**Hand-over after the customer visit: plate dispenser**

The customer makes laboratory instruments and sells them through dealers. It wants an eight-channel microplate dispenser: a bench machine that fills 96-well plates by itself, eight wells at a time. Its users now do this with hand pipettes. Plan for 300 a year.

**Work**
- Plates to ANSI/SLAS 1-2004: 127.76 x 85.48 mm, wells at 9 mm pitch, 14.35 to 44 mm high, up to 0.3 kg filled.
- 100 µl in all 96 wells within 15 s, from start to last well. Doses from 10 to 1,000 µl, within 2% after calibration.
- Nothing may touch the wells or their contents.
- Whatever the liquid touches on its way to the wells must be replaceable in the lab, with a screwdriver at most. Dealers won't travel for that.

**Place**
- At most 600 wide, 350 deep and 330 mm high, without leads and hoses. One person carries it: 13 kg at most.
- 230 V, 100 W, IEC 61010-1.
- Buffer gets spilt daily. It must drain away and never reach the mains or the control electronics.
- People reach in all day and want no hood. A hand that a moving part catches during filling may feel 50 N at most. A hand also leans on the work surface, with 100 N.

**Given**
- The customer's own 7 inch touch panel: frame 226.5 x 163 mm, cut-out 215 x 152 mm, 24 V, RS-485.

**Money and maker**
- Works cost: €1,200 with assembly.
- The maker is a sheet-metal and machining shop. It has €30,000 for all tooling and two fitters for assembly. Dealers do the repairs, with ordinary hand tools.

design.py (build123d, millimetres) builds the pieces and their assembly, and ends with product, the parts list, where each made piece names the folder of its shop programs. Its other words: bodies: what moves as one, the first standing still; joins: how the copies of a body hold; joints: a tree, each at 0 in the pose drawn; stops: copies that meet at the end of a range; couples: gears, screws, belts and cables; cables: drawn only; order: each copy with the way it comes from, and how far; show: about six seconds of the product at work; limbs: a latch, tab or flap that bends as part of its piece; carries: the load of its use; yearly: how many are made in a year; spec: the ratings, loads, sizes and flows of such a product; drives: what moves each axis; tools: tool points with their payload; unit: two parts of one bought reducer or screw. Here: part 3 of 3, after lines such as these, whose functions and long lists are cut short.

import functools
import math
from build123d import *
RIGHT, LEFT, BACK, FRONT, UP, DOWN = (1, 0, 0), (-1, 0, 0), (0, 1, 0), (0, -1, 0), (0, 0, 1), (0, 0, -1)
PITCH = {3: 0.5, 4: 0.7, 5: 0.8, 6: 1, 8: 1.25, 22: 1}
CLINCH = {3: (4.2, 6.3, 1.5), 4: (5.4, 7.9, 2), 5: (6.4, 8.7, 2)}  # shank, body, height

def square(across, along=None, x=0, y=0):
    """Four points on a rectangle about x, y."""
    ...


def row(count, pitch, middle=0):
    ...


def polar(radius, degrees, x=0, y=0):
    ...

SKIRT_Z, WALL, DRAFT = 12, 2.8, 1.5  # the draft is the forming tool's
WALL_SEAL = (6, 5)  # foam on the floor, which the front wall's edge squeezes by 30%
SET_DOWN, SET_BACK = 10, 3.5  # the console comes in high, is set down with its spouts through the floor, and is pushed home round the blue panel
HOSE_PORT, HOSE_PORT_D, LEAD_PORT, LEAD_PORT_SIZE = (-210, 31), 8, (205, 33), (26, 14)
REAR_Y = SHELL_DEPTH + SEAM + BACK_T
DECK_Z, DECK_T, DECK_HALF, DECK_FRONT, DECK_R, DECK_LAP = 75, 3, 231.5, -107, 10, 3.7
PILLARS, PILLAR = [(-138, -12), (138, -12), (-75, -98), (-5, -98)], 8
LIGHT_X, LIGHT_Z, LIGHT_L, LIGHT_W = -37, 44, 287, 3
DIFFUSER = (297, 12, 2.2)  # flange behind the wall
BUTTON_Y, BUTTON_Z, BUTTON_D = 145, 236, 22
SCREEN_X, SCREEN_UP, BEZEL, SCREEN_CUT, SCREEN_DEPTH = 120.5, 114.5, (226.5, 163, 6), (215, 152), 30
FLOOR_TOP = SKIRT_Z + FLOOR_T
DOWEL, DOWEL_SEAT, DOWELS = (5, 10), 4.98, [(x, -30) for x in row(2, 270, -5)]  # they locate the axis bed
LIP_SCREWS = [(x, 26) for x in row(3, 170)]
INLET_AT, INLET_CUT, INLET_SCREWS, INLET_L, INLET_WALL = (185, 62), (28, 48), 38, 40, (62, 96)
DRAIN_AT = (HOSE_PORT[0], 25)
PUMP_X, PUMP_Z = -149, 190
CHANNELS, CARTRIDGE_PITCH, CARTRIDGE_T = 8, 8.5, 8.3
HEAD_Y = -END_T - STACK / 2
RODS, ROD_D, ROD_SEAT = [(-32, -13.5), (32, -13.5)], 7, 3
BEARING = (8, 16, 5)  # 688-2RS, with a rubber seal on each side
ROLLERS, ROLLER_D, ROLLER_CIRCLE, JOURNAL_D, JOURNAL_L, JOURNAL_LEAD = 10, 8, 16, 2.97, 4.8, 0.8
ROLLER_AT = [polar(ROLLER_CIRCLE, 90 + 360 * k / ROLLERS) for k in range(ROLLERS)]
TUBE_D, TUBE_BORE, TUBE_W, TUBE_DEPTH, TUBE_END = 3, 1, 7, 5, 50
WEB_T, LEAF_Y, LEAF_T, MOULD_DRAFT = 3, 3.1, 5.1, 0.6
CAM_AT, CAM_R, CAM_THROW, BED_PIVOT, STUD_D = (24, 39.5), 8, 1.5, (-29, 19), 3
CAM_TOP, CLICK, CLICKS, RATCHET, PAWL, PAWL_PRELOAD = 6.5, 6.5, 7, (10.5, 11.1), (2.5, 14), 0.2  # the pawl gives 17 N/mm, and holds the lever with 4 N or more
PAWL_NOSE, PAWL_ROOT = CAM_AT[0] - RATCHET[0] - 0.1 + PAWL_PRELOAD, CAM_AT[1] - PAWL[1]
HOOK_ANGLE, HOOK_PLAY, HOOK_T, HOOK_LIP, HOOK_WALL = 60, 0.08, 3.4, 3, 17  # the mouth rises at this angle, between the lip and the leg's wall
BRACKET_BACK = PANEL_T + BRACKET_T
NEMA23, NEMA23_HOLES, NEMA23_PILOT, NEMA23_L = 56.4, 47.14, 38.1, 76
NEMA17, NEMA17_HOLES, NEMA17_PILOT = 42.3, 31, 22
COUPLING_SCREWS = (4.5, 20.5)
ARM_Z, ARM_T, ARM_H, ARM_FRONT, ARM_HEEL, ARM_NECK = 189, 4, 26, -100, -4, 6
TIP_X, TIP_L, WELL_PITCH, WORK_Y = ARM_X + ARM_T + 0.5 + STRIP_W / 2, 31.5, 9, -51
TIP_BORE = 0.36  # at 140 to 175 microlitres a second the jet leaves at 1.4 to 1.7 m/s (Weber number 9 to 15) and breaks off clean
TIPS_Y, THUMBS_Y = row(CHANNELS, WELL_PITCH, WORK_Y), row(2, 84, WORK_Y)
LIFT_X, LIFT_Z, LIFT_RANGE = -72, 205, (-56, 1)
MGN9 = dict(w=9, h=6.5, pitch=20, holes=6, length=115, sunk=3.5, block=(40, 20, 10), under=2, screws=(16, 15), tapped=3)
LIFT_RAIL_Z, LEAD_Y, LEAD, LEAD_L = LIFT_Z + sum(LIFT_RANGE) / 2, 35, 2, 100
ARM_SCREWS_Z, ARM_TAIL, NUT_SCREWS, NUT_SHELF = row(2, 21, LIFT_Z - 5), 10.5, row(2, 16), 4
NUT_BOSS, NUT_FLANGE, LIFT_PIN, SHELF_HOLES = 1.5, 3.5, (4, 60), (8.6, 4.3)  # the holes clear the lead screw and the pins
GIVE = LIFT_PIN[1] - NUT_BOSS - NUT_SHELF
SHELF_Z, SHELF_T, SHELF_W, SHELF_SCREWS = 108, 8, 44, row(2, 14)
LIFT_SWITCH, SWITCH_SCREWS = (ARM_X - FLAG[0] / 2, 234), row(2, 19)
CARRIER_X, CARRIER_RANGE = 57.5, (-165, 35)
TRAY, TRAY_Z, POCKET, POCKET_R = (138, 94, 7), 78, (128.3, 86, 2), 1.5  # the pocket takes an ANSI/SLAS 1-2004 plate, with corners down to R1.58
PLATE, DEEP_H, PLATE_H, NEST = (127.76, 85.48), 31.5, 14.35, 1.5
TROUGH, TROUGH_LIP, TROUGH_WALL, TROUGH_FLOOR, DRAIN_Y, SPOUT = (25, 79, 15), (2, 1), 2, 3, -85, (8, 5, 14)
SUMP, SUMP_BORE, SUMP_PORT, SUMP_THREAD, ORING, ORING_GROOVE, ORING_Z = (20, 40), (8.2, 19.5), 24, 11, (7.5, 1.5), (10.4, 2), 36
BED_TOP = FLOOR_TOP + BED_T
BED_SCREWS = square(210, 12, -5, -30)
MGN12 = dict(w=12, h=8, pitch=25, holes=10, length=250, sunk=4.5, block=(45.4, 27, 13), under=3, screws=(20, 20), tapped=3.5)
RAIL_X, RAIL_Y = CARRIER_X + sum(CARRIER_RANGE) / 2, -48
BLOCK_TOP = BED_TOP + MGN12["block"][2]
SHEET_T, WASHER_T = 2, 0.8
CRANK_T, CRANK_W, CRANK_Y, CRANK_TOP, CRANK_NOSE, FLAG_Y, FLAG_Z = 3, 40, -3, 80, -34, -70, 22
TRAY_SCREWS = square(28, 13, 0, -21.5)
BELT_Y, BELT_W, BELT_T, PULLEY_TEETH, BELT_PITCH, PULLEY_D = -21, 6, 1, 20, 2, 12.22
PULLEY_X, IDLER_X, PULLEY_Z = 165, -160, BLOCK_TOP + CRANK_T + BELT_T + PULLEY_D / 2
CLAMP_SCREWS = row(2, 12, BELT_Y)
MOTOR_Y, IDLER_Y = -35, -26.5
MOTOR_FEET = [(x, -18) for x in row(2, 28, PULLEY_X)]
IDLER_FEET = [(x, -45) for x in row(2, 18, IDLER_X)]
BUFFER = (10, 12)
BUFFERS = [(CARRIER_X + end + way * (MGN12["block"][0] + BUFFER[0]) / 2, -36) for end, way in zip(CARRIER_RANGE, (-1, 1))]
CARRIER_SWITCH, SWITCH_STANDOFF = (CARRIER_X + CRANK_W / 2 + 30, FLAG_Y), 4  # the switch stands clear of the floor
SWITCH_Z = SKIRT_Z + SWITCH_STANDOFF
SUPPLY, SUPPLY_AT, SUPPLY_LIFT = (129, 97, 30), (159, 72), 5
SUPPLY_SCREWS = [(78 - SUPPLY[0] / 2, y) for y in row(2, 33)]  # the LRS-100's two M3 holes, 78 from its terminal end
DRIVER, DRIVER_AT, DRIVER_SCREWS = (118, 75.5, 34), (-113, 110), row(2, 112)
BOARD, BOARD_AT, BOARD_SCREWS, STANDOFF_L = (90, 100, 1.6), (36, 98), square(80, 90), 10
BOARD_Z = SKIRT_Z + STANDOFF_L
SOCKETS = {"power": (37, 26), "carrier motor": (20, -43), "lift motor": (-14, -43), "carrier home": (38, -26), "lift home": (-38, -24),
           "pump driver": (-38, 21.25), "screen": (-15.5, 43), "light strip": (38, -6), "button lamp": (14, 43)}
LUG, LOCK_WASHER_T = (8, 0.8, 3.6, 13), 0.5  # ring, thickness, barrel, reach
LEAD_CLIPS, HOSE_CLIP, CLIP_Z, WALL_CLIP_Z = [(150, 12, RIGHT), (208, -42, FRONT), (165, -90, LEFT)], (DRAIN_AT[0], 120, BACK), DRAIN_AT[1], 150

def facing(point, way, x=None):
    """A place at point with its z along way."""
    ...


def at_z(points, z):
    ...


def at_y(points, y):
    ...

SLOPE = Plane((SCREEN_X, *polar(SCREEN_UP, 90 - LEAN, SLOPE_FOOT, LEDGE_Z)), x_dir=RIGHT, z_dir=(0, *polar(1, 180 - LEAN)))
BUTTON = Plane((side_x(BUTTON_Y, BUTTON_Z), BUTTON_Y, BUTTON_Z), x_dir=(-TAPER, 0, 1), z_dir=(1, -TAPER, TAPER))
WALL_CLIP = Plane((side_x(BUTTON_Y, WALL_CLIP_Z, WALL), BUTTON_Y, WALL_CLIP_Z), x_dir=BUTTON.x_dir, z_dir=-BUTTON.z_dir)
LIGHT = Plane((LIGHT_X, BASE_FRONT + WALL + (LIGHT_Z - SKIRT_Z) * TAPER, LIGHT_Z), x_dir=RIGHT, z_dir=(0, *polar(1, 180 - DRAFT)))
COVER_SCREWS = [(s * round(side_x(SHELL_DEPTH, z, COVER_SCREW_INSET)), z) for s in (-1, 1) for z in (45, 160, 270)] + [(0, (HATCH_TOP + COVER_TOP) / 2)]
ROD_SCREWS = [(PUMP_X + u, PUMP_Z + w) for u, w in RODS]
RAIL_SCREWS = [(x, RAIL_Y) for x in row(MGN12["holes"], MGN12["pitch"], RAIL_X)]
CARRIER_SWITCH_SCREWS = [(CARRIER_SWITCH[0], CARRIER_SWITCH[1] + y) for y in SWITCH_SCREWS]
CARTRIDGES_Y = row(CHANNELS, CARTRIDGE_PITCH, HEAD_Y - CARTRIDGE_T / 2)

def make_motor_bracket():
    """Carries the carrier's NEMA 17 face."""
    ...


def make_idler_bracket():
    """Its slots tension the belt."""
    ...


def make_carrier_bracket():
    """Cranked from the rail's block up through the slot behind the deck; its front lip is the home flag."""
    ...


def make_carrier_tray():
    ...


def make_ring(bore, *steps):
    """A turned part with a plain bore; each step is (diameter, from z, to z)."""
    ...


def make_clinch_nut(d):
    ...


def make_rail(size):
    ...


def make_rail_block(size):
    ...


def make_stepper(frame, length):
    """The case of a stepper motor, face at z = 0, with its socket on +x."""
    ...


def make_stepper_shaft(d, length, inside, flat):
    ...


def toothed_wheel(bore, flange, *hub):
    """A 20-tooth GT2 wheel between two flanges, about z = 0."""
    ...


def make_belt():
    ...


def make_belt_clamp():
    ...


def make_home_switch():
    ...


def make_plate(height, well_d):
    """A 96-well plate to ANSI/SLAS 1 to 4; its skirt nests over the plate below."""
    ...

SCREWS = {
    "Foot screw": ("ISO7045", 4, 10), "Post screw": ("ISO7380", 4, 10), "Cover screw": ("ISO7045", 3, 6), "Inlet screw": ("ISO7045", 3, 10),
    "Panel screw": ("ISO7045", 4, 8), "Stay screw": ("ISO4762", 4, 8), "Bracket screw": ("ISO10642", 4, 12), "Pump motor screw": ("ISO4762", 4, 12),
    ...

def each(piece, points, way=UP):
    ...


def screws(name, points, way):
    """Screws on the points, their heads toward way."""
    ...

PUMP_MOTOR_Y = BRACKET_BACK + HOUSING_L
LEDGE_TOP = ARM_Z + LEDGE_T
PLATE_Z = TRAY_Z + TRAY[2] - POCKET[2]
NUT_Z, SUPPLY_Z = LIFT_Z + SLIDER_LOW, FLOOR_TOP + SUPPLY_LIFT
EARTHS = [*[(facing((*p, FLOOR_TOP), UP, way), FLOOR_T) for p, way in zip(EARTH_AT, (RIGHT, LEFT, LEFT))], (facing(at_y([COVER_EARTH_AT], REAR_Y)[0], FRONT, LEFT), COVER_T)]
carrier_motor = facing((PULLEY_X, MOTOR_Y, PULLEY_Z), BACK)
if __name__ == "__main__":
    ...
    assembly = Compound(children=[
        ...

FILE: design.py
        *screws("Bed screw", at_z(BED_SCREWS, SKIRT_Z), DOWN),  # Bed screw
        Pos(RAIL_X, RAIL_Y, BED_TOP) * make_rail(MGN12),  # Carrier rail-1
        Pos(CARRIER_X, RAIL_Y, BED_TOP) * make_rail_block(MGN12),  # Carrier block-1
        *screws("Rail screw", at_z(RAIL_SCREWS, BED_TOP + MGN12["h"] - MGN12["sunk"]), UP),  # Rail screw
        *each(make_ring(0, (4, -5, 0), (BUFFER[0], 0, BUFFER[1])), at_z(BUFFERS, BED_TOP)),  # Buffer
        Pos(PULLEY_X, MOTOR_Y, BED_TOP) * make_motor_bracket(),  # Motor bracket-1
        Pos(IDLER_X, IDLER_Y, BED_TOP) * make_idler_bracket(),  # Idler bracket-1
        *each(make_ring(4.3, (9, 0, WASHER_T)), at_z(MOTOR_FEET + IDLER_FEET, BED_TOP + SHEET_T)),  # Washer
        Pos(TIP_X, DRAIN_Y, SKIRT_Z - WASHER_T) * make_ring(4.3, (9, 0, WASHER_T)),  # Washer-5
        *screws("Axis screw", at_z(MOTOR_FEET + IDLER_FEET, BED_TOP + SHEET_T + WASHER_T), UP),  # Axis screw
        carrier_motor * make_stepper(NEMA17, 40),  # Carrier motor-1
        carrier_motor * make_stepper_shaft(5, 22, 35, 19),  # Carrier motor shaft-1
        *screws("Carrier screw", at_y(square(NEMA17_HOLES, x=PULLEY_X, y=PULLEY_Z), MOTOR_Y + SHEET_T), BACK),  # Carrier screw

        facing((PULLEY_X, BELT_Y, PULLEY_Z), BACK) * toothed_wheel(5, 16, (16, -11.5, -4.3)),  # Pulley-1
        *screws("Pulley screw", [(PULLEY_X, BELT_Y - 7.5, PULLEY_Z + 7)], UP),  # Pulley screw
        facing((IDLER_X, BELT_Y, PULLEY_Z), BACK) * toothed_wheel(8.06, 18),  # Idler-1
        facing((IDLER_X, BELT_Y, PULLEY_Z), BACK) * make_ring(5, (8, -5.5, 5.5), (9.5, -5.5, -4.35), (9.5, 4.35, 5.5)),  # Idler sleeve-1
        *screws("Idler screw", [(IDLER_X, BELT_Y + 5.5, PULLEY_Z)], BACK),  # Idler screw
        *each(make_clinch_nut(5), [(IDLER_X, IDLER_Y - SHEET_T, PULLEY_Z)], FRONT),  # Clinch nut M5
        facing(((PULLEY_X + IDLER_X) / 2, BELT_Y, PULLEY_Z), BACK) * make_belt(),  # Belt-1
        Pos(CARRIER_X, 0, BLOCK_TOP) * make_carrier_bracket(),  # Carrier bracket-1
        *screws("Carrier screw", at_z(square(*MGN12["screws"], CARRIER_X, RAIL_Y), BLOCK_TOP + CRANK_T), UP),  # Carrier screw
        Pos(CARRIER_X, BELT_Y, BLOCK_TOP + CRANK_T) * make_belt_clamp(),  # Belt clamp-1
        *screws("Clamp screw", [(CARRIER_X, y, BLOCK_TOP + CRANK_T + 5) for y in CLAMP_SCREWS], UP),  # Clamp screw
        Pos(*CARRIER_SWITCH, SWITCH_Z) * Rot(0, 0, -90) * make_home_switch(),  # Home switch-2
        *screws("Switch screw", at_z(CARRIER_SWITCH_SCREWS, SWITCH_Z + 3), UP),  # Switch screw
        Pos(CARRIER_X, WORK_Y, TRAY_Z) * make_carrier_tray(),  # Carrier tray-1
        *screws("Tray screw", [(CARRIER_X + x, y, PLATE_Z) for x, y in TRAY_SCREWS], UP),  # Tray screw
        Pos(CARRIER_X, WORK_Y, PLATE_Z) * make_plate(DEEP_H, 7.4),  # Deep-well plate-1
        Pos(CARRIER_X, WORK_Y, PLATE_Z + DEEP_H - NEST) * make_plate(PLATE_H, 6.9),  # Microplate-1
    ])


# ---------------------------------------------------------------- product

def copies(name, last, first=1):
    return [f"{name}-{k}" for k in range(first, last + 1)]


def made(name, material, finish):
    return {name: {"folder": name.lower().replace(" ", "_"), "material": material, "finish": finish}}


def bought(name, finish, grams, material=None, **more):
    return {"bought": name, "finish": finish, "grams": grams, **({"material": material} if material else {}), **more}


def threads(d, points, way, length, male=False):
    return [{"male": male, "d": d, "pitch": PITCH[d], "from": p, "to": [a + length * b for a, b in zip(p, way)]} for p in points]


def put(names, way, travel, **more):
    return {"put": [names] if isinstance(names, str) else names, "from": way, "travel": travel, **more}


def group(name, first, *steps):
    return {"group": name, "steps": [{"put": [first] if isinstance(first, str) else first}, *steps]}


def joined(names, to, how):
    return [[name, to, how] for name in names]


def cable(d, colour, *points):
    """A lead on the frame; each point is (x, y, z, direction)."""
    return {"d": d, "finish": colour, "through": [["frame", p[:3], p[3]] for p in points]}


def clipped(clips, lift=0):
    return [(x, y, CLIP_Z + lift, way) for x, y, way in clips]


def socket(name):
    return BOARD_AT[0] + SOCKETS[name][0], BOARD_AT[1] + SOCKETS[name][1], BOARD_Z + BOARD[2]


ABS, POM, ALU, SHEET_ALU, STEEL, INOX = "ABS", "acetal (POM)", "aluminium 6061-T6", "aluminium 5052-H32", "steel DC01", "stainless steel 304"
WHITE, IVORY, HOSE = "#f6f6f4 paint", "#f1f0ea plastic", "#e9eef5 plastic"
PUMP_MOTOR, CARRIER_MOTOR = "NEMA 23 stepper motor 57x76, 1.9 N m, 3 A, 24 V", "NEMA 17 stepper motor 42x40, 0.42 N m, 1.5 A, 24 V"
LIFT_MOTOR = "NEMA 17 stepper motor 42x34 with Tr8x2 lead screw and nut, 0.28 N m, 1.3 A, 24 V"
SCREEN, BUTTON_NAME = "7 inch touch panel TPC7062, 24 V 5 W, RS-485, with four clamps", "22 mm two-pole latching push button switch 24 V DC 5 A, with ring lamp 24 V, nut and plug"
PUMP_TUBE, IDLER = "two-stop silicone pump tube 1 x 3, wall 1", "GT2 idler pulley, 20 teeth, 5 mm bore, on ball bearings, with two shims"

PIECES = {
    **made("Rear shell", ABS, WHITE), **made("Back frame", ABS, WHITE), **made("Base shell", ABS, WHITE), **made("Shell post", ABS, IVORY),
    **made("Deck", SHEET_ALU, "#17181c paint"), **made("Diffuser", "acrylic", "#3a3cf0 plastic"), **made("Trough", "PP", IVORY), **made("Deck pillar", ALU, "aluminium"),
    **made("Floor", STEEL, "zinc steel"), **made("Rear cover", STEEL, WHITE), **made("Blue panel", SHEET_ALU, "#0a62c4 paint"),
    **made("Slot rim", INOX, "stainless steel"), **made("Pump bracket", ALU, "aluminium"), **made("Stay", SHEET_ALU, "aluminium"),
    **made("Motor housing", ALU, "aluminium"), **made("Front plate", ALU, WHITE), **made("Rear plate", ALU, WHITE),
    **made("Face plate", SHEET_ALU, "#666a70 paint"), **made("Tie rod", "stainless steel 303", "stainless steel"), **made("Latch bar", INOX, "stainless steel"),
    **made("Rotor shaft", "stainless steel 303", "stainless steel"), **made("Rotor flange", ALU, "aluminium"), **made("Roller", INOX, "stainless steel"),
    **made("Cartridge", POM, IVORY), **made("Tube bed", POM, IVORY), **made("Squeeze cam", POM, IVORY), **made("Rotor guard", SHEET_ALU, "aluminium"),
    **made("Tip arm", ALU, "aluminium"), **made("Clamp strip", INOX, "stainless steel"), **made("Lift slider", ALU, "aluminium"), **made("Motor shelf", ALU, "aluminium"),
    **made("Axis bed", ALU, "aluminium"), **made("Motor bracket", STEEL, "zinc steel"), **made("Idler bracket", STEEL, "zinc steel"),
    **made("Carrier bracket", INOX, "stainless steel"), **made("Carrier tray", ALU, "aluminium"), **made("Controller", "FR4", "green plastic"),
    **made("Gutter", ABS, IVORY), **made("Drain socket", "PP", IVORY), **made("Drip pan", ABS, IVORY), **made("Drip pipe", ABS, IVORY),
    **{name: {"bought": "{} M{}x{}".format(*size), "finish": "stainless steel"} for name, size in SCREWS.items()},
    "Thumb screw": bought("slotted knurled thumb screw M3x8, head 10, with shoulder", "stainless steel", 2.5, INOX, threads=threads(3, [(0, 0, 0)], DOWN, 8, True)),
    "Lift pin": bought("shoulder screw {} x {}, M3".format(*LIFT_PIN), "stainless steel", 7, INOX, threads=threads(3, [(0, 0, 0)], DOWN, 4, True)),
    "Dowel": {"bought": "ISO2338 {}x{}".format(*DOWEL)}, "Circlip": bought("circlip DIN 471 10 x 1", "stainless steel", 0.3, "stainless spring steel 301", flexible=True),
    "O-ring": {"bought": "ORING {}x{}".format(*ORING), "material": "rubber EPDM"}, "Supply pad": {"bought": f"FOOT 10x{SUPPLY_LIFT}"},
    "Supply spacer": bought(f"spacer 8 x 3.2 x {SUPPLY_LIFT}", "aluminium", 0.6, ALU), "Deck seal": bought("self-adhesive closed-cell EPDM foam strip 3 x 3", "black rubber", 0.2, "foam"),
    "Wall seal": bought(f"self-adhesive closed-cell EPDM foam strip {WALL_SEAL[0]} x {WALL_SEAL[1]}, soft", "black rubber", 1.9, "foam"),
    "Hose barb": bought("hose barb M6 x 4 mm", IVORY, 0.5, "PP", threads=threads(6, [(0, 0, 0)], DOWN, 5, True)),
    **{f"Clinch nut M{d}": {"bought": f"CLINCH M{d}"} for d in CLINCH},
    "Standoff": {"bought": f"STANDOFF M3x{STANDOFF_L}"}, "Switch standoff": {"bought": f"STANDOFF M3x{SWITCH_STANDOFF}"},
    "Insert M3": {"bought": "INSERT M3x5"}, "Insert M4": {"bought": "INSERT M4x8"},
    "Earth stud": {"bought": "STUD M4x12"}, "Earth nut": {"bought": "ISO4032 M4"}, "Earth lug": bought("earth ring terminal M4", "brass", 0.7, "brass C260"),
    "Serrated washer": bought("serrated lock washer DIN 6798 A 4.3", "zinc steel", 0.1),
    "Outlet nut": {"bought": "ISO4035 M8"}, "Inlet nut": {"bought": "ISO4032 M3"}, "Washer": {"bought": "ISO7089 M4"},
    "Cable clip": bought("self-adhesive cable clip 12 x 12", IVORY, 0.7, "PA6"),
    "Bearing outer ring": {"bought": "BEARING 688", "finish": "blackened steel"}, "Bearing inner ring": {"bought": "BEARING 688"},
    "Foot": bought("rubber foot 26 x 12 with steel washer", "black rubber", 7, "rubber"),
    "Buffer": bought("rubber buffer 10 x 12 with M4 stud", "black rubber", 2, "rubber", threads=threads(4, [(0, 0, 0)], DOWN, 5, True)),
    "LED strip": bought("LED strip, blue, 24 V 2 W", "#4a50ff plastic", 6),
    "Drain outlet": bought("bulkhead hose barb M8 x 4 mm", IVORY, 2, "PP", threads=threads(8, [(0, 0, 0)], DOWN, 7, True)),
    "Touch panel": bought(SCREEN, "#2c2d31 plastic", 720), "Touch glass": bought(SCREEN, "#c9e0f8 plastic", 60),
    "Screen clamp": bought(SCREEN, "zinc steel", 5, threads=threads(4, [(0, 0, -11)], DOWN, 6)),
    "Power button": bought(BUTTON_NAME, "stainless steel", 24, threads=threads(BUTTON_D, [(0, 0, 0)], DOWN, 14, True)),
    "Button lamp": bought(BUTTON_NAME, "#2f7fe0 plastic", 1), "Button nut": bought(BUTTON_NAME, "stainless steel", 4, threads=threads(BUTTON_D, [(0, 0, 0)], UP, 3)),
    "Mains inlet": bought("IEC C14 mains inlet with two-pole switch, filter and fuse T2A, 250 V", "black plastic", 70),
    "Supply": bought("enclosed power supply LRS-100-24, 230 V to 24 V 4.5 A", "aluminium", 340, threads=threads(3, at_z(SUPPLY_SCREWS, 0), UP, 4)),
    "Pump driver": bought("stepper driver DM542, 24 V, 4.2 A peak", "black plastic", 230),
    "Pump motor": bought(PUMP_MOTOR, "blackened steel", 1020), "Pump motor shaft": bought(PUMP_MOTOR, "steel", 35),
    "Carrier motor": bought(CARRIER_MOTOR, "blackened steel", 272, threads=threads(3, at_z(square(NEMA17_HOLES), 0), DOWN, 4.5)), "Carrier motor shaft": bought(CARRIER_MOTOR, "steel", 8),
    "Lift motor": bought(LIFT_MOTOR, "blackened steel", 220, threads=threads(3, at_z(square(NEMA17_HOLES), 0), DOWN, 4.5)), "Lead screw": bought(LIFT_MOTOR, "stainless steel", 40),
    "Lead nut": bought(LIFT_MOTOR, "brass", 12, threads=threads(3, [(x, 0, -NUT_BOSS) for x in NUT_SCREWS], DOWN, NUT_FLANGE)),
    "Coupling": bought("jaw coupling D20 L25, 8 x 8", "aluminium", 18, threads=threads(4, [(0, -BEARING[0] / 2, z) for z in COUPLING_SCREWS], FRONT, 6)),
    "Key": bought("parallel key DIN 6885 A 3x3x6", "stainless steel", 0.4, INOX),
    "Bush": bought("flanged plain bearing iglidur J 3 x 4.5", "#e6d98a plastic", 0.1, POM),
    "Cartridge pin": bought("round head grooved pin ISO 8746 3x6", "blackened steel", 0.6, INOX),
    "Pump tube": bought(PUMP_TUBE, HOSE, 0.7, "silicone", tube=TUBE_D), "Tube stop": bought(PUMP_TUBE, "#2a22a0 plastic", 0.15, "PP"),
    "Luer adapter": bought("male luer slip to 1 mm hose barb adapter", IVORY, 0.3, "PP"), "Tip": bought(f"tapered dispensing tip, luer hub, {TIP_BORE} bore", "#f3e24c plastic", 0.25, "PP"),
    **{f"{axis} {part}": bought(f"miniature linear guide {name}, rail {size['length']} long", "stainless steel", grams,
                                threads=threads(3, at_z(square(*size["screws"]), size["block"][2]), DOWN, size["tapped"]) * (part == "block"))
       for axis, name, size, masses in (("Lift", "MGN9H", MGN9, (44, 26)), ("Carrier", "MGN12H", MGN12, (162, 54))) for part, grams in zip(("rail", "block"), masses)},
    "Pulley": bought("GT2 timing pulley, 20 teeth, 5 mm bore", "aluminium", 6, threads=threads(3, [(0, -2.5, -7.5)], FRONT, 5.5)),
    "Idler": bought(IDLER, "aluminium", 4), "Idler sleeve": bought(IDLER, "stainless steel", 2, INOX),
    "Belt": bought("GT2 timing belt 690 x 6", "black rubber", 6, "rubber"), "Belt clamp": bought("GT2 toothed belt clamp plate", "aluminium", 4, ALU),
    "Home switch": bought("slotted optical switch, 5 mm gap, 5 V 20 mA, with plug", "black plastic", 3),
    "Deep-well plate": bought("96 deep-well plate", "#d3d6d8 plastic", 60, "PP", prop=True), "Microplate": bought("96-well microplate", "#f3f3f1 plastic", 40, "PS", prop=True)}

BODIES = {
    "frame": ["Floor-1"],
    "carrier": ["Carrier block-1", "Carrier bracket-1", "Belt clamp-1", "Carrier tray-1", "Deep-well plate-1", "Microplate-1",
                *copies("Carrier screw", 8, 5), *copies("Clamp screw", 2), *copies("Tray screw", 4)],
    "pulley": ["Carrier motor shaft-1", "Pulley-1", "Pulley screw-1"], "idler": ["Idler-1"],
    "lift": ["Lead nut-1", *copies("Lift pin", 2)],
    "arm": ["Lift block-1", "Lift slider-1", "Tip arm-1", "Clamp strip-1", *copies("Slider screw", 4), *copies("Arm screw", 2), *copies("Thumb screw", 2),
            *copies("Luer adapter", CHANNELS), *copies("Tip", CHANNELS)],
    "lead screw": ["Lead screw-1"],
    "rotor": ["Rotor shaft-1", "Coupling-1", "Pump motor shaft-1", *copies("Coupling screw", 2), *copies("Key", 2), *copies("Rotor flange", 2),
              *copies("Circlip", 2), *copies("Bearing inner ring", 2), *copies("Bush", 2 * ROLLERS)],
    **{f"roller {k}": [f"Roller-{k}"] for k in range(1, ROLLERS + 1)}}

JOINTS = [
    {"name": "carrier", "type": "slide", "on": "frame", "moves": "carrier", "at": (CARRIER_X, RAIL_Y, BED_TOP + MGN12["h"]), "axis": RIGHT, "range": CARRIER_RANGE},
    {"name": "lift", "type": "slide", "on": "frame", "moves": "lift", "at": (LIFT_X, LEAD_Y, NUT_Z), "axis": UP, "range": LIFT_RANGE},
    # The arm lies on the nut by its weight, and stays behind where the tips meet something
    {"name": "give", "type": "slide", "on": "lift", "moves": "arm", "at": (LIFT_X, LEAD_Y, NUT_Z), "axis": UP, "range": (0, GIVE), "after": {"lift": LIFT_RANGE[0]}, "holds_by": "load"},
    {"name": "pump", "type": "hinge", "on": "frame", "moves": "rotor", "at": (PUMP_X, HEAD_Y, PUMP_Z), "axis": BACK},
    {"name": "pulley", "type": "hinge", "on": "frame", "moves": "pulley", "at": (PULLEY_X, BELT_Y, PULLEY_Z), "axis": FRONT},
    {"name": "idler", "type": "hinge", "on": "frame", "moves": "idler", "at": (IDLER_X, BELT_Y, PULLEY_Z), "axis": FRONT},
    {"name": "lead screw", "type": "hinge", "on": "frame", "moves": "lead screw", "at": (LIFT_X, LEAD_Y, SHELF_Z), "axis": UP},
    *[{"name": f"roller {k}", "type": "hinge", "on": "rotor", "moves": f"roller {k}", "at": (PUMP_X + u, HEAD_Y, PUMP_Z + w), "axis": BACK} for k, (u, w) in enumerate(ROLLER_AT, 1)]]

EACH, CLIPS = range(1, CHANNELS + 1), len(LEAD_CLIPS) + 1
JOINS = [
    *joined(copies("Clinch nut M4", 10) + copies("Clinch nut M3", 3) + copies("Standoff", 4) + copies("Switch standoff", 2) + copies("Earth stud", 3), "Floor-1", "press"),
    *joined(copies("Dowel", 2), "Axis bed-1", "press"), ["Earth stud-4", "Rear cover-1", "press"], ["Clinch nut M5-1", "Idler bracket-1", "press"],
    # The knurled inserts are melted in
    *joined(copies("Insert M3", len(COVER_SCREWS)), "Back frame-1", "press"), *[[f"Insert M4-{k}", f"Shell post-{k}", "press"] for k in range(1, 11)],
    # ABS on ABS is solvent cement; the deck rests on posts and pillars and is sealed under the rim with silicone, which also bonds the drip pan
    *joined(copies("Shell post", 6) + ["Deck-1", "Diffuser-1"], "Base shell-1", "glue"), *joined(copies("Shell post", 10, 7) + ["Back frame-1", "Gutter-1", "Cable clip-5"], "Rear shell-1", "glue"),
    ["LED strip-1", "Diffuser-1", "glue"], ["Slot rim-1", "Blue panel-1", "glue"], ["Face plate-1", "Front plate-1", "glue"], *joined(copies("Deck seal", 2), "Deck-1", "glue"),
    *joined(copies("Cable clip", CLIPS) + copies("Supply pad", 2) + ["Wall seal-1"], "Floor-1", "glue"), ["Drip pan-1", "Deck-1", "glue"], ["Drip pipe-1", "Drip pan-1", "glue"],
    ["Trough-1", "Deck-1", "rests"], ["Deep-well plate-1", "Carrier tray-1", "rests"], ["Microplate-1", "Deep-well plate-1", "rests"],
    *joined(copies("Bearing inner ring", 2), "Rotor shaft-1", "press"),
    *joined(copies("Bush", ROLLERS), "Rotor flange-1", "press"), *joined(copies("Bush", 2 * ROLLERS, ROLLERS + 1), "Rotor flange-2", "press"),
    *[j for k in EACH for j in joined(copies("Cartridge pin", 2 * k, 2 * k - 1), f"Cartridge-{k}", "press")],
    ["Touch glass-1", "Touch panel-1", "glue"], ["Button lamp-1", "Power button-1", "press"], *[j for k in EACH for j in joined(copies("Tube stop", 2 * k, 2 * k - 1), f"Pump tube-{k}", "press")],
    # The tube is pushed into notches 0.3 narrower than itself and stretched between its stops
    *[[f"Cartridge-{k}", f"Pump tube-{k}", "clamp"] for k in EACH],
    *joined(copies("Cartridge", CHANNELS), "Latch bar-1", "snap"), *[[f"Tip-{k}", f"Luer adapter-{k}", "press"] for k in EACH]]

OUT_OF_SLOPE, INTO_SLOPE, OUT_OF_SIDE, INTO_SIDE = tuple(SLOPE.z_dir), tuple(-SLOPE.z_dir), tuple(BUTTON.z_dir), tuple(-BUTTON.z_dir)
SWING = 45  # a cartridge is swung up, pushed down off the rod, and taken out over its lip
UNHOOK = [(u, 0, w) for u, w in (polar(-HOOK_LIP - ROD_D / 2 - 0.5, HOOK_ANGLE + SWING), polar(12, HOOK_ANGLE + SWING + 90), (-35, 70))]
ORDER = [
    {"put": ["Floor-1"]}, put(copies("Clinch nut M4", 4), UP, 5), put(copies("Clinch nut M3", 3), FRONT, 5),
    put(copies("Clinch nut M4", 10, 5) + copies("Switch standoff", 2) + copies("Standoff", 4) + copies("Earth stud", 3), DOWN, 15),
    put(copies("Foot", 4), DOWN, 5), put(copies("Foot screw", 4), DOWN, 20), *[put(copies(name, 3), UP, 12) for name in ("Serrated washer", "Earth lug", "Earth nut")],
    put(["Mains inlet-1", "Drain outlet-1"], BACK, 45), put(copies("Inlet screw", 2), BACK, 12), put(["Outlet nut-1", *copies("Inlet nut", 2)], FRONT, 20),

    *[group(f"flange {k}", f"Rotor flange-{k}", put(copies("Bush", k * ROLLERS, (k - 1) * ROLLERS + 1), way, 10)) for k, way in ((1, FRONT), (2, BACK))],
    # The rotor is built upright: the rollers stand on their shoulders in the first flange, and their pointed journals find the chamfers of the second
    group("head", "Rotor shaft-1", put(copies("Key", 2), UP, 8), put("@flange 1", BACK, 45), put("Circlip-1", BACK, 35), put(copies("Roller", ROLLERS), FRONT, 85),
          put("@flange 2", FRONT, 22), put("Circlip-2", FRONT, 12), *[put([f"Bearing outer ring-{k}", f"Bearing inner ring-{k}"], way, 32) for k, way in ((1, FRONT), (2, BACK))],
          put("Rear plate-1", BACK, 40), put(copies("Tie rod", 2) + ["Rotor guard-1"], FRONT, 10), put("Front plate-1", FRONT, 15), put(copies("Rod screw", 2), FRONT, 20),
          put("Latch bar-1", RIGHT, 10), put(copies("Latch screw", 2), RIGHT, 15), put("Face plate-1", FRONT, 5)),
    group("tower", "Pump bracket-1", put(copies("Stop screw", 2), BACK, 10), put(["Motor housing-1", "Motor shelf-1"], BACK, 10), put(copies("Bracket screw", 6), FRONT, 15),
          put(["Lift rail-1", "Lift block-1"], BACK, 15), put(copies("Rail screw", 3), BACK, 15),
          put(copies("Rail screw", 6, 4), BACK, 15, aside={"Lift block-1": (0, 0, LIFT_RANGE[0])}),
          put(["Lift motor-1", "Lead screw-1", "Lead nut-1"], DOWN, 110), put(copies("Lift motor screw", 4), UP, 15),
          put("Lift slider-1", UP, 55), put(copies("Slider screw", 4), BACK, 30), put(copies("Lift pin", 2), UP, 30),
          put("Home switch-1", UP, 15), put(copies("Switch screw", 2), BACK, 15),
          put("Blue panel-1", FRONT, 10), put(copies("Panel screw", 4), FRONT, 12), put("Slot rim-1", FRONT, 5),
          put("@head", FRONT, 30), put(copies("Head screw", 2), BACK, 45), put("Coupling-1", BACK, 45),
          put(["Pump motor-1", "Pump motor shaft-1"], BACK, 25), put(copies("Pump motor screw", 4), BACK, 85), put(copies("Coupling screw", 2), UP, 30),
          put("Tip arm-1", FRONT, 35), put(copies("Arm screw", 2), RIGHT, 15), put(copies("Stay", 2), BACK, 10), put(copies("Stay screw", 6), BACK, 12)),
    put("@tower", UP, 20), put(copies("Stay screw", 10, 7), UP, 12),
    put(copies("Supply spacer", 2) + copies("Supply pad", 2) + copies("Cable clip", 2), UP, 10),
    put(["Supply-1", "Controller-1"], UP, 90), {"put": ["Pump driver-1"], "path": [(0, 0, 30), (0, 130, 0)]},
    put(copies("Supply screw", 2), DOWN, 12), put(copies("Driver screw", 2) + copies("Board screw", 4), UP, 45),

    *[group(f"post {k}", f"Shell post-{k}", put(f"Insert M4-{k}", DOWN, 12)) for k in range(1, 11)],
    group("console", "Rear shell-1", *[put(f"@post {k}", DOWN, 65) for k in range(7, 11)], put("Back frame-1", BACK, 10), put(copies("Insert M3", len(COVER_SCREWS)), BACK, 10),
          put("Gutter-1", FRONT, 10), put(["Power button-1", "Button lamp-1"], OUT_OF_SIDE, 25), put(["Button nut-1", "Cable clip-5"], INTO_SIDE, 22), put(["Touch panel-1", "Touch glass-1"], OUT_OF_SLOPE, 45),
          *[{"put": copies("Screen clamp", last, last - 1), "path": [tuple(SLOPE.y_dir * 6.5 * way), tuple(SLOPE.z_dir * -70)]} for last, way in ((2, -1), (4, 1))],
          put(copies("Screen screw", 4), INTO_SLOPE, 70)),
    put("Wall seal-1", UP, 10), {"put": ["@console"], "path": [(0, -SET_BACK, 0), (0, 0, SET_DOWN), (0, -315, 0)]}, put(copies("Post screw", 10, 7), DOWN, 12),

    group("carrier axis", "Axis bed-1", put(copies("Dowel", 2), DOWN, 10), put(["Carrier rail-1", "Carrier block-1"], UP, 15), put(copies("Rail screw", 13, 7) + ["Rail screw-16"], UP, 15),
          put(copies("Rail screw", 15, 14), UP, 15, aside={"Carrier block-1": (-60, 0, 0)}), put(copies("Buffer", 2), UP, 15),
          put(["Motor bracket-1", "Idler bracket-1"], UP, 10), put("Clinch nut M5-1", FRONT, 5), put(["Carrier motor-1", "Carrier motor shaft-1"], FRONT, 30),
          put(copies("Carrier screw", 4), BACK, 30), put(copies("Washer", 4), UP, 45), put(copies("Axis screw", 4), UP, 45), put("Pulley-1", BACK, 22), put("Pulley screw-1", UP, 10),
          put(["Idler-1", "Idler sleeve-1"], BACK, 10), put("Idler screw-1", BACK, 20), put("Carrier bracket-1", UP, 15), put(copies("Carrier screw", 8, 5), UP, 10),
          {"put": ["Belt-1"], "in_place": "wound"}, put("Belt clamp-1", RIGHT, 35), put(copies("Clamp screw", 2), UP, 50)),  # the endless belt is laid over the slackened idler
    {"put": ["@carrier axis"], "path": [(0, 0, 16), (0, -120, 0)]}, put(copies("Bed screw", 4), DOWN, 10), put("Home switch-2", UP, 20), put(copies("Switch screw", 4, 3), UP, 15),
    # The hose and the leads are fed through the front wall and connected while the base and the cover are still off
    group("socket", "Drain socket-1", put("O-ring-1", UP, 10), put("Hose barb-1", LEFT, 10)),
    put("@socket", UP, 20), put(copies("Cable clip", CLIPS, 3), UP, 20), put("Washer-5", DOWN, 5), put("Socket screw-1", DOWN, 15),
    put(copies("Deck pillar", len(PILLARS)), UP, 65), put(copies("Pillar screw", len(PILLARS)), DOWN, 12),
    group("base", "Base shell-1", put("Deck-1", DOWN, 70), put(copies("Deck seal", 2), BACK, 10), put("Drip pan-1", DOWN, 65),
          *[put(f"@post {k}", DOWN, 65) for k in range(1, 7)], put("Diffuser-1", tuple(-LIGHT.z_dir), 10), put("LED strip-1", BACK, 10), put("Drip pipe-1", DOWN, 45)),
    put("@base", FRONT, 125), put(copies("Post screw", 6), DOWN, 12),
    group("cover", "Rear cover-1", put("Earth stud-4", BACK, 15), *[put(f"{name}-4", FRONT, 15) for name in ("Serrated washer", "Earth lug", "Earth nut")]),
    put("@cover", BACK, 40), put(copies("Cover screw", len(COVER_SCREWS + LIP_SCREWS)), BACK, 10),
    put("Trough-1", UP, 40), put("Carrier tray-1", UP, 15), put(copies("Tray screw", 4), UP, 10),

    *[step for k in reversed(EACH) for step in (
        group(f"cartridge {k}", f"Cartridge-{k}", put(f"Tube bed-{k}", BACK, 10), put(f"Squeeze cam-{k}", BACK, 10), put(copies("Cartridge pin", 2 * k, 2 * k - 1), BACK, 12),
              put([f"Pump tube-{k}", *copies("Tube stop", 2 * k, 2 * k - 1)], BACK, 10)),
        {"put": [f"@cartridge {k}"], "turn": {"at": (ROD_SCREWS[0][0], HEAD_Y, ROD_SCREWS[0][1]), "axis": FRONT, "angle": SWING}, "path": UNHOOK})],
    put(copies("Luer adapter", CHANNELS), UP, 35), put("Clamp strip-1", UP, 25), put(copies("Thumb screw", 2), UP, 25), put(copies("Tip", CHANNELS), DOWN, 12),
    put("Deep-well plate-1", UP, 10), put("Microplate-1", UP, 10)]

# Rails
#   230 V 1 A: inlet (two-pole switch, fuse T2A, filter) - supply; both stand on the floor, and no mains lead goes to the shells or the cover.
#   Earth: the inlet's lead has a stud of its own in the floor; the supply and the cover have one each, the cover with a loop to lay it down. Each lug lies on a serrated washer on bare metal.
#   24 V 4.5 A from the supply, which cuts off on overload, through the power button's plug: one pole for the pump driver, 2 A; the other for the controller,
#   1 A behind its 3 A fuse, with the screen 0.2 A, the light strip 0.1 A and the button's lamp.
#   5 V 0.5 A from U2 on the controller: microcontroller, RS-485, both home switches, the pump driver's inputs.
# Loads
#   Pump motor 3 A a phase: DM542 (4.2 A peak), 4 x 0.75 mm2; step, direction and enable come from J6.
#   Carrier motor: DRV8825 A1, J2, set to 1 A of its 1.5, at which it stalls on a hand. Lift motor: DRV8825 A2, J3, set to 0.13 A of its 1.3, at which it passes on 44 N at most; it only lifts, and the arm sinks by its weight. Both 4 x 0.25 mm2.
#   Home switches: J4 (carrier), J5 (lift). Screen: J7, its RS-485 pair terminated and biased on the board. Light strip: J8, with slack for the base to slide off. Button lamp: J9.
#   The JST XH plugs differ by their ways: 2 for the lamps, 3 for the home switches, 4 for the motors, 5 for the pump driver, 6 for the screen; like plugs have like pins.
#   There are no brakes or encoders. The screen's stop command drops all three enables; the power button cuts the 24 V of all drives.
TERMINAL = dict(zip(("+V1", "+V2", "-V1", "-V2", "earth", "N", "L"), [(SUPPLY_AT[0] + 7 - SUPPLY[0] / 2, y, SUPPLY_Z + 17.5) for y in row(7, 9.5, SUPPLY_AT[1])]))
INLET_PIN = {pole: (INLET_AT[0] + x, REAR_Y - INLET_L, INLET_AT[1] + z) for pole, x, z in (("L", 7, 16), ("N", -7, 12), ("earth", 0, -16))}
BUTTON_PIN = [tuple(BUTTON.from_local_coords((*polar(5, 72 * k), -20))) for k in range(5)]
IN_CLIP = [(*WALL_CLIP.from_local_coords((0, *polar(2.3, 72 * k + 90, 0, CLIP_Z - FLOOR_TOP))),) for k in range(5)]
DRIVER_PIN = [(DRIVER_AT[0] + x, DRIVER_AT[1] + 6 - DRIVER[1] / 2, FLOOR_TOP + 20) for x in (34, 0, -7, -30)]
SCREEN_PLUG, STRIP_END = tuple(SLOPE.from_local_coords((-45, -56, -SCREEN_DEPTH - 4))), tuple(LIGHT.from_local_coords((LIGHT_L / 2, 0, -DIFFUSER[2] - 1)))
BARREL = [tuple((place * Pos(LUG[3], 0, LOCK_WASHER_T + LUG[2] / 2)).position) for place, _ in EARTHS]
BROWN, BLUE, EARTH, RED, BLACK, GREY = "brown plastic", "blue plastic", "#9bbf2a plastic", "red plastic", "black plastic", "grey plastic"


def to_button(k):
    """The points of a lead up the right wall, through its clip, to a pin of the power button."""
    (x, y, z), (u, v, w) = IN_CLIP[k], BUTTON_PIN[k]
    return [(x - 30, y, z - 35, (1, 0, 0.5)), (x, y, z, UP), (u - 18, v, w - 22, UP), (u, v, w, RIGHT)]


def through_wall(dx, dz):
    """The points of a lead along the floor, through the front wall's port and on to the base's clips."""
    first, *rest = clipped(LEAD_CLIPS, dz)
    return [first, (LEAD_PORT[0] + dx - 16, 15, LEAD_PORT[1] + dz - 3, RIGHT), (LEAD_PORT[0] + dx, WALL / 2, LEAD_PORT[1] + dz, FRONT), *rest]


CABLES = [
    cable(2.4, BROWN, (*INLET_PIN["L"], FRONT), (172, 112, 82, LEFT), (122, 101, 74, LEFT), (*TERMINAL["L"], DOWN)),
    cable(2.4, BLUE, (*INLET_PIN["N"], FRONT), (162, 108, 76, LEFT), (122, 91, 74, LEFT), (*TERMINAL["N"], DOWN)),
    cable(2.4, EARTH, (*INLET_PIN["earth"], FRONT), (196, 133, 32, DOWN), (178, 135, BARREL[0][2], LEFT), (*BARREL[0], LEFT)),
    cable(2.4, EARTH, (*BARREL[1], LEFT), (88, 128, 45, UP), (92, 100, 72, FRONT), (*TERMINAL["earth"], DOWN)),
    cable(2.4, EARTH, (*BARREL[2], LEFT), (88, 166, 34, UP), (45, 170, 44, LEFT), (18, 170, 72, UP), (55, 174, 104, RIGHT), (112, BARREL[3][1] - 1, BARREL[3][2], RIGHT), (*BARREL[3], RIGHT)),
    *[cable(2.2, RED, (*TERMINAL[pole], UP), (125, 78 + dy, 90 + dy, (1, 1.5, 0.3)), *to_button(k)) for pole, dy, k in (("+V1", -2, 1), ("+V2", 2, 2))],
    cable(2.2, RED, (*DRIVER_PIN[1], UP), (-60, 100, 66, RIGHT), (60, 120, 86, RIGHT), *to_button(3)),
    cable(2.2, RED, (*Vector(socket("power")) + Vector(0, -2, 0), UP), (100, 132, 82, (1, 0.3, 0.4)), *to_button(4)),
    cable(2.2, BLACK, (*TERMINAL["-V1"], UP), (60, 87, 76, LEFT), (-60, 96, 62, LEFT), (*DRIVER_PIN[2][:2], 52, DOWN), (*DRIVER_PIN[2], DOWN)),
    cable(2.2, BLACK, (*TERMINAL["-V2"], UP), (86, 92, 62, BACK), (*Vector(socket("power")) + Vector(0, 2, 22), DOWN), (*Vector(socket("power")) + Vector(0, 2, 0), DOWN)),
    cable(3.5, GREY, (*socket("pump driver"), UP), (-24, 112, 56, LEFT), (-58, 84, 60, (-1, -0.3, 0)), (*DRIVER_PIN[0], DOWN)),
    cable(5, BLACK, (*DRIVER_PIN[3], UP), (-175, 110, 105, (-1, 0.6, 2)), (-203, 122.5, 168, UP), (PUMP_X - NEMA23 / 2 - 5, PUMP_MOTOR_Y + NEMA23_L - 4.5, PUMP_Z, RIGHT)),
    cable(3.5, BLACK, (*socket("carrier motor"), UP), (62, 36, 52, (0.5, -1, 0)), (110, 14, 50, RIGHT), (194, 18, 40, RIGHT), (LEAD_PORT[0] + 7, WALL / 2, LEAD_PORT[1] + 2, FRONT),
          (210, -50, PULLEY_Z, FRONT), (PULLEY_X + NEMA17 / 2 + 5, MOTOR_Y - 35.5, PULLEY_Z, LEFT)),
    cable(3.5, BLACK, (*socket("lift motor"), UP), (0, 75, 80, (-1, 0.6, 0.4)), (-52, 84, 82, LEFT), (LIFT_X, LEAD_Y + NEMA17 / 2 + 5, SHELF_Z - 29.5, FRONT)),
    cable(2.6, GREY, (*socket("carrier home"), UP), (82, 48, 50, FRONT), (105, 16, 34, RIGHT), *through_wall(-1, -1.6), (CARRIER_SWITCH[0] + 9, FLAG_Y, SWITCH_Z + 2.3, LEFT)),
    cable(2.6, GREY, (*socket("lift home"), UP), (-14, 74, 120, UP), (-30, 62, 220, UP), (-46, 28, 260, FRONT), (LIFT_SWITCH[0], BRACKET_BACK + 2.3, LIFT_SWITCH[1] + 9, DOWN)),
    cable(4.5, GREY, (*socket("screen"), UP), (45, 138, 95, (0.6, 0, 1)), (*SCREEN_PLUG, OUT_OF_SLOPE)),
    *[cable(1.5, colour, (socket("light strip")[0], socket("light strip")[1] + d, socket("light strip")[2], UP), (76, 62, 62 - d, FRONT), (112, 16, 42 - d, RIGHT), *through_wall(-4, 1.6 - 0.64 * d),
            (128 - d, -95, 42, UP), (160, -96, 64 + d, RIGHT), (196 + d, -99, 54, DOWN), (170, -104, LIGHT_Z - d, LEFT), (*STRIP_END[:2], STRIP_END[2] - d, LEFT)) for colour, d in ((RED, -1.25), (BLACK, 1.25))],
    cable(2.6, GREY, (*socket("button lamp"), UP), (90, 144, 92, (1, 0, 0.4)), *to_button(0)),
    # The drain hose, 4 x 6 silicone, lies between two barbs that both stand on the floor, and rises nowhere
    cable(6, HOSE, (TIP_X - SUMP[0] / 2 - 3, DRAIN_Y, FLOOR_TOP + SUMP_PORT, LEFT), (-165, -82, 35, LEFT), (HOSE_PORT[0], -40, 32.5, BACK), (HOSE_PORT[0], WALL / 2, HOSE_PORT[1], BACK),
          *clipped([HOSE_CLIP]), (DRAIN_AT[0], REAR_Y - 7, DRAIN_AT[1], BACK)),
    # Each tube is one length from its free end, which goes into the reagent, to its tip; outside the cartridge it is drawn as two cables
    *[cable(TUBE_D, HOSE, (reach, end, TUBE_D / 2, RIGHT), (-285, (end + hang) / 2, 6, (1, 0, 0.3)), (-258, hang, 55, UP), (-238, (y + TUBE_DEPTH + hang) / 2, 155, (0.3, 0, 1)), (PUMP_X - TUBE_END, y + TUBE_DEPTH, PUMP_Z + TUBE_W, RIGHT))
      for y, hang, end, reach in zip(CARTRIDGES_Y, row(CHANNELS, 5, HEAD_Y), row(CHANNELS, 12, HEAD_Y), (-380, -340) * 4)],
    *[{"d": TUBE_D, "finish": HOSE, "through": [["frame", (PUMP_X + TUBE_END, y + TUBE_DEPTH, PUMP_Z + TUBE_W), (1, 0, 0.4)], ["arm", (TIP_X - 17, tip + 2, 236), RIGHT], ["arm", (TIP_X, tip, LEDGE_TOP + 7.5), DOWN]]}
      for y, tip in zip(CARTRIDGES_Y, TIPS_Y)]]

COLUMNS = [TIP_X - x for x in row(12, WELL_PITCH, CARRIER_X)]  # the carrier's place for each column of wells
PRIME, DOSE = 360, 576  # degrees of the rotor into the trough, and for 100 microlitres: 16 pockets between rollers

def pumped(degrees, seconds):
    """The rotor at an angle; its rollers run along the tubes."""
    return {"move": {"pump": degrees, **{f"roller {k}": -degrees * (2 * ROLLER_CIRCLE / ROLLER_D + 1) for k in range(1, ROLLERS + 1)}}, "seconds": seconds}


SHOW = [
    {"light": True, "seconds": 0.2}, pumped(PRIME, 0.6), {"move": {"carrier": COLUMNS[0]}, "seconds": 0.6}, {"move": {"lift": -28}, "seconds": 0.5},
    *[step for k, place in enumerate(COLUMNS, 1) for step in ({"move": {"carrier": place}, "seconds": 0.12}, pumped(PRIME + k * DOSE, 0.2))][1:],
    {"move": {"lift": 0}, "seconds": 0.5}, {"move": {"carrier": 0}, "seconds": 1}]

product = {
    "name": "Eight-channel microplate dispenser", "yearly": 300, "pieces": PIECES, "bodies": BODIES, "joins": JOINS, "joints": JOINTS,
    "stops": [{"joint": joint, "at": end, "between": [slide, f"{stop}-{k}"]} for joint, ends, slide, stop in (
        ("carrier", CARRIER_RANGE, "Carrier block-1", "Buffer"), ("lift", LIFT_RANGE, "Lift block-1", "Stop screw")) for k, end in enumerate(ends, 1)]
    + [{"joint": "give", "at": end, "between": ["Lift slider-1", stop]} for end, stop in ((0, "Lead nut-1"), (GIVE, "Lift pin-1"))],
    "limbs": [{"name": f"pawl {k}", "of": f"Tube bed-{k}", "box": [(PAWL_NOSE - PAWL[0] - 1.8, PAWL_ROOT + 1, -LEAF_T - 1), (PAWL_NOSE + 0.3, CAM_AT[1] + 2, 1)],
               "at": (PUMP_X + PAWL_NOSE - 1 - PAWL[0] / 2, y + LEAF_Y + LEAF_T / 2, PUMP_Z + PAWL_ROOT + 1), "axis": FRONT, "range": (0, 3)} for k, y in enumerate(CARTRIDGES_Y, 1)],
    "couples": [
        {"follows": "pulley", "drive": "carrier", "ratio": 360 / (PULLEY_TEETH * BELT_PITCH), "between": ["Pulley-1", "Belt clamp-1"], "belt": "Belt-1"},
        {"follows": "idler", "drive": "pulley", "between": ["Idler-1", "Pulley-1"], "belt": "Belt-1"},
        {"follows": "lead screw", "drive": "lift", "ratio": -360 / LEAD, "between": ["Lead screw-1", "Lead nut-1"], "unit": True}],
    "drives": [  # carrier and lift at the currents to which their drivers are set
        {"joint": "carrier", "by": ["Carrier motor-1", "Carrier motor shaft-1"], "rated": 28, "peak": 42, "speed": 150},
        {"joint": "lift", "by": ["Lift motor-1", "Lead screw-1"], "rated": 14, "peak": 44, "speed": 20},
        {"joint": "pump", "by": ["Pump motor-1", "Pump motor shaft-1"], "rated": 1.2, "peak": 1.9, "speed": 1020}],
    "tools": [{"on": "Carrier tray-1", "at": (CARRIER_X, WORK_Y, PLATE_Z), "payload_kg": 0.3}, {"on": "Tip arm-1", "at": (TIP_X, WORK_Y, ARM_Z - TIP_L), "payload_kg": 0.05}],
    "carries": [{"on": ["Carrier tray-1"], "newtons": 3}],
    "cables": CABLES, "order": ORDER, "show": SHOW,
    "spec": {"grams": 11000, "volts": 230, "watts": 100, "size": [507, 315, 295], "flows": [
        {"of": "water", "bar": 1, "in": (TIP_X, TIPS_Y[0], LEDGE_TOP + 6), "out": (TIP_X, TIPS_Y[0], ARM_Z - TIP_L), "bore": 0.3},
        {"of": "water", "bar": 0, "in": (TIP_X, DRAIN_Y, DECK_Z - 5), "out": (TIP_X - SUMP[0] / 2 - 11, DRAIN_Y, FLOOR_TOP + SUMP_PORT), "bore": 2.5}]}}
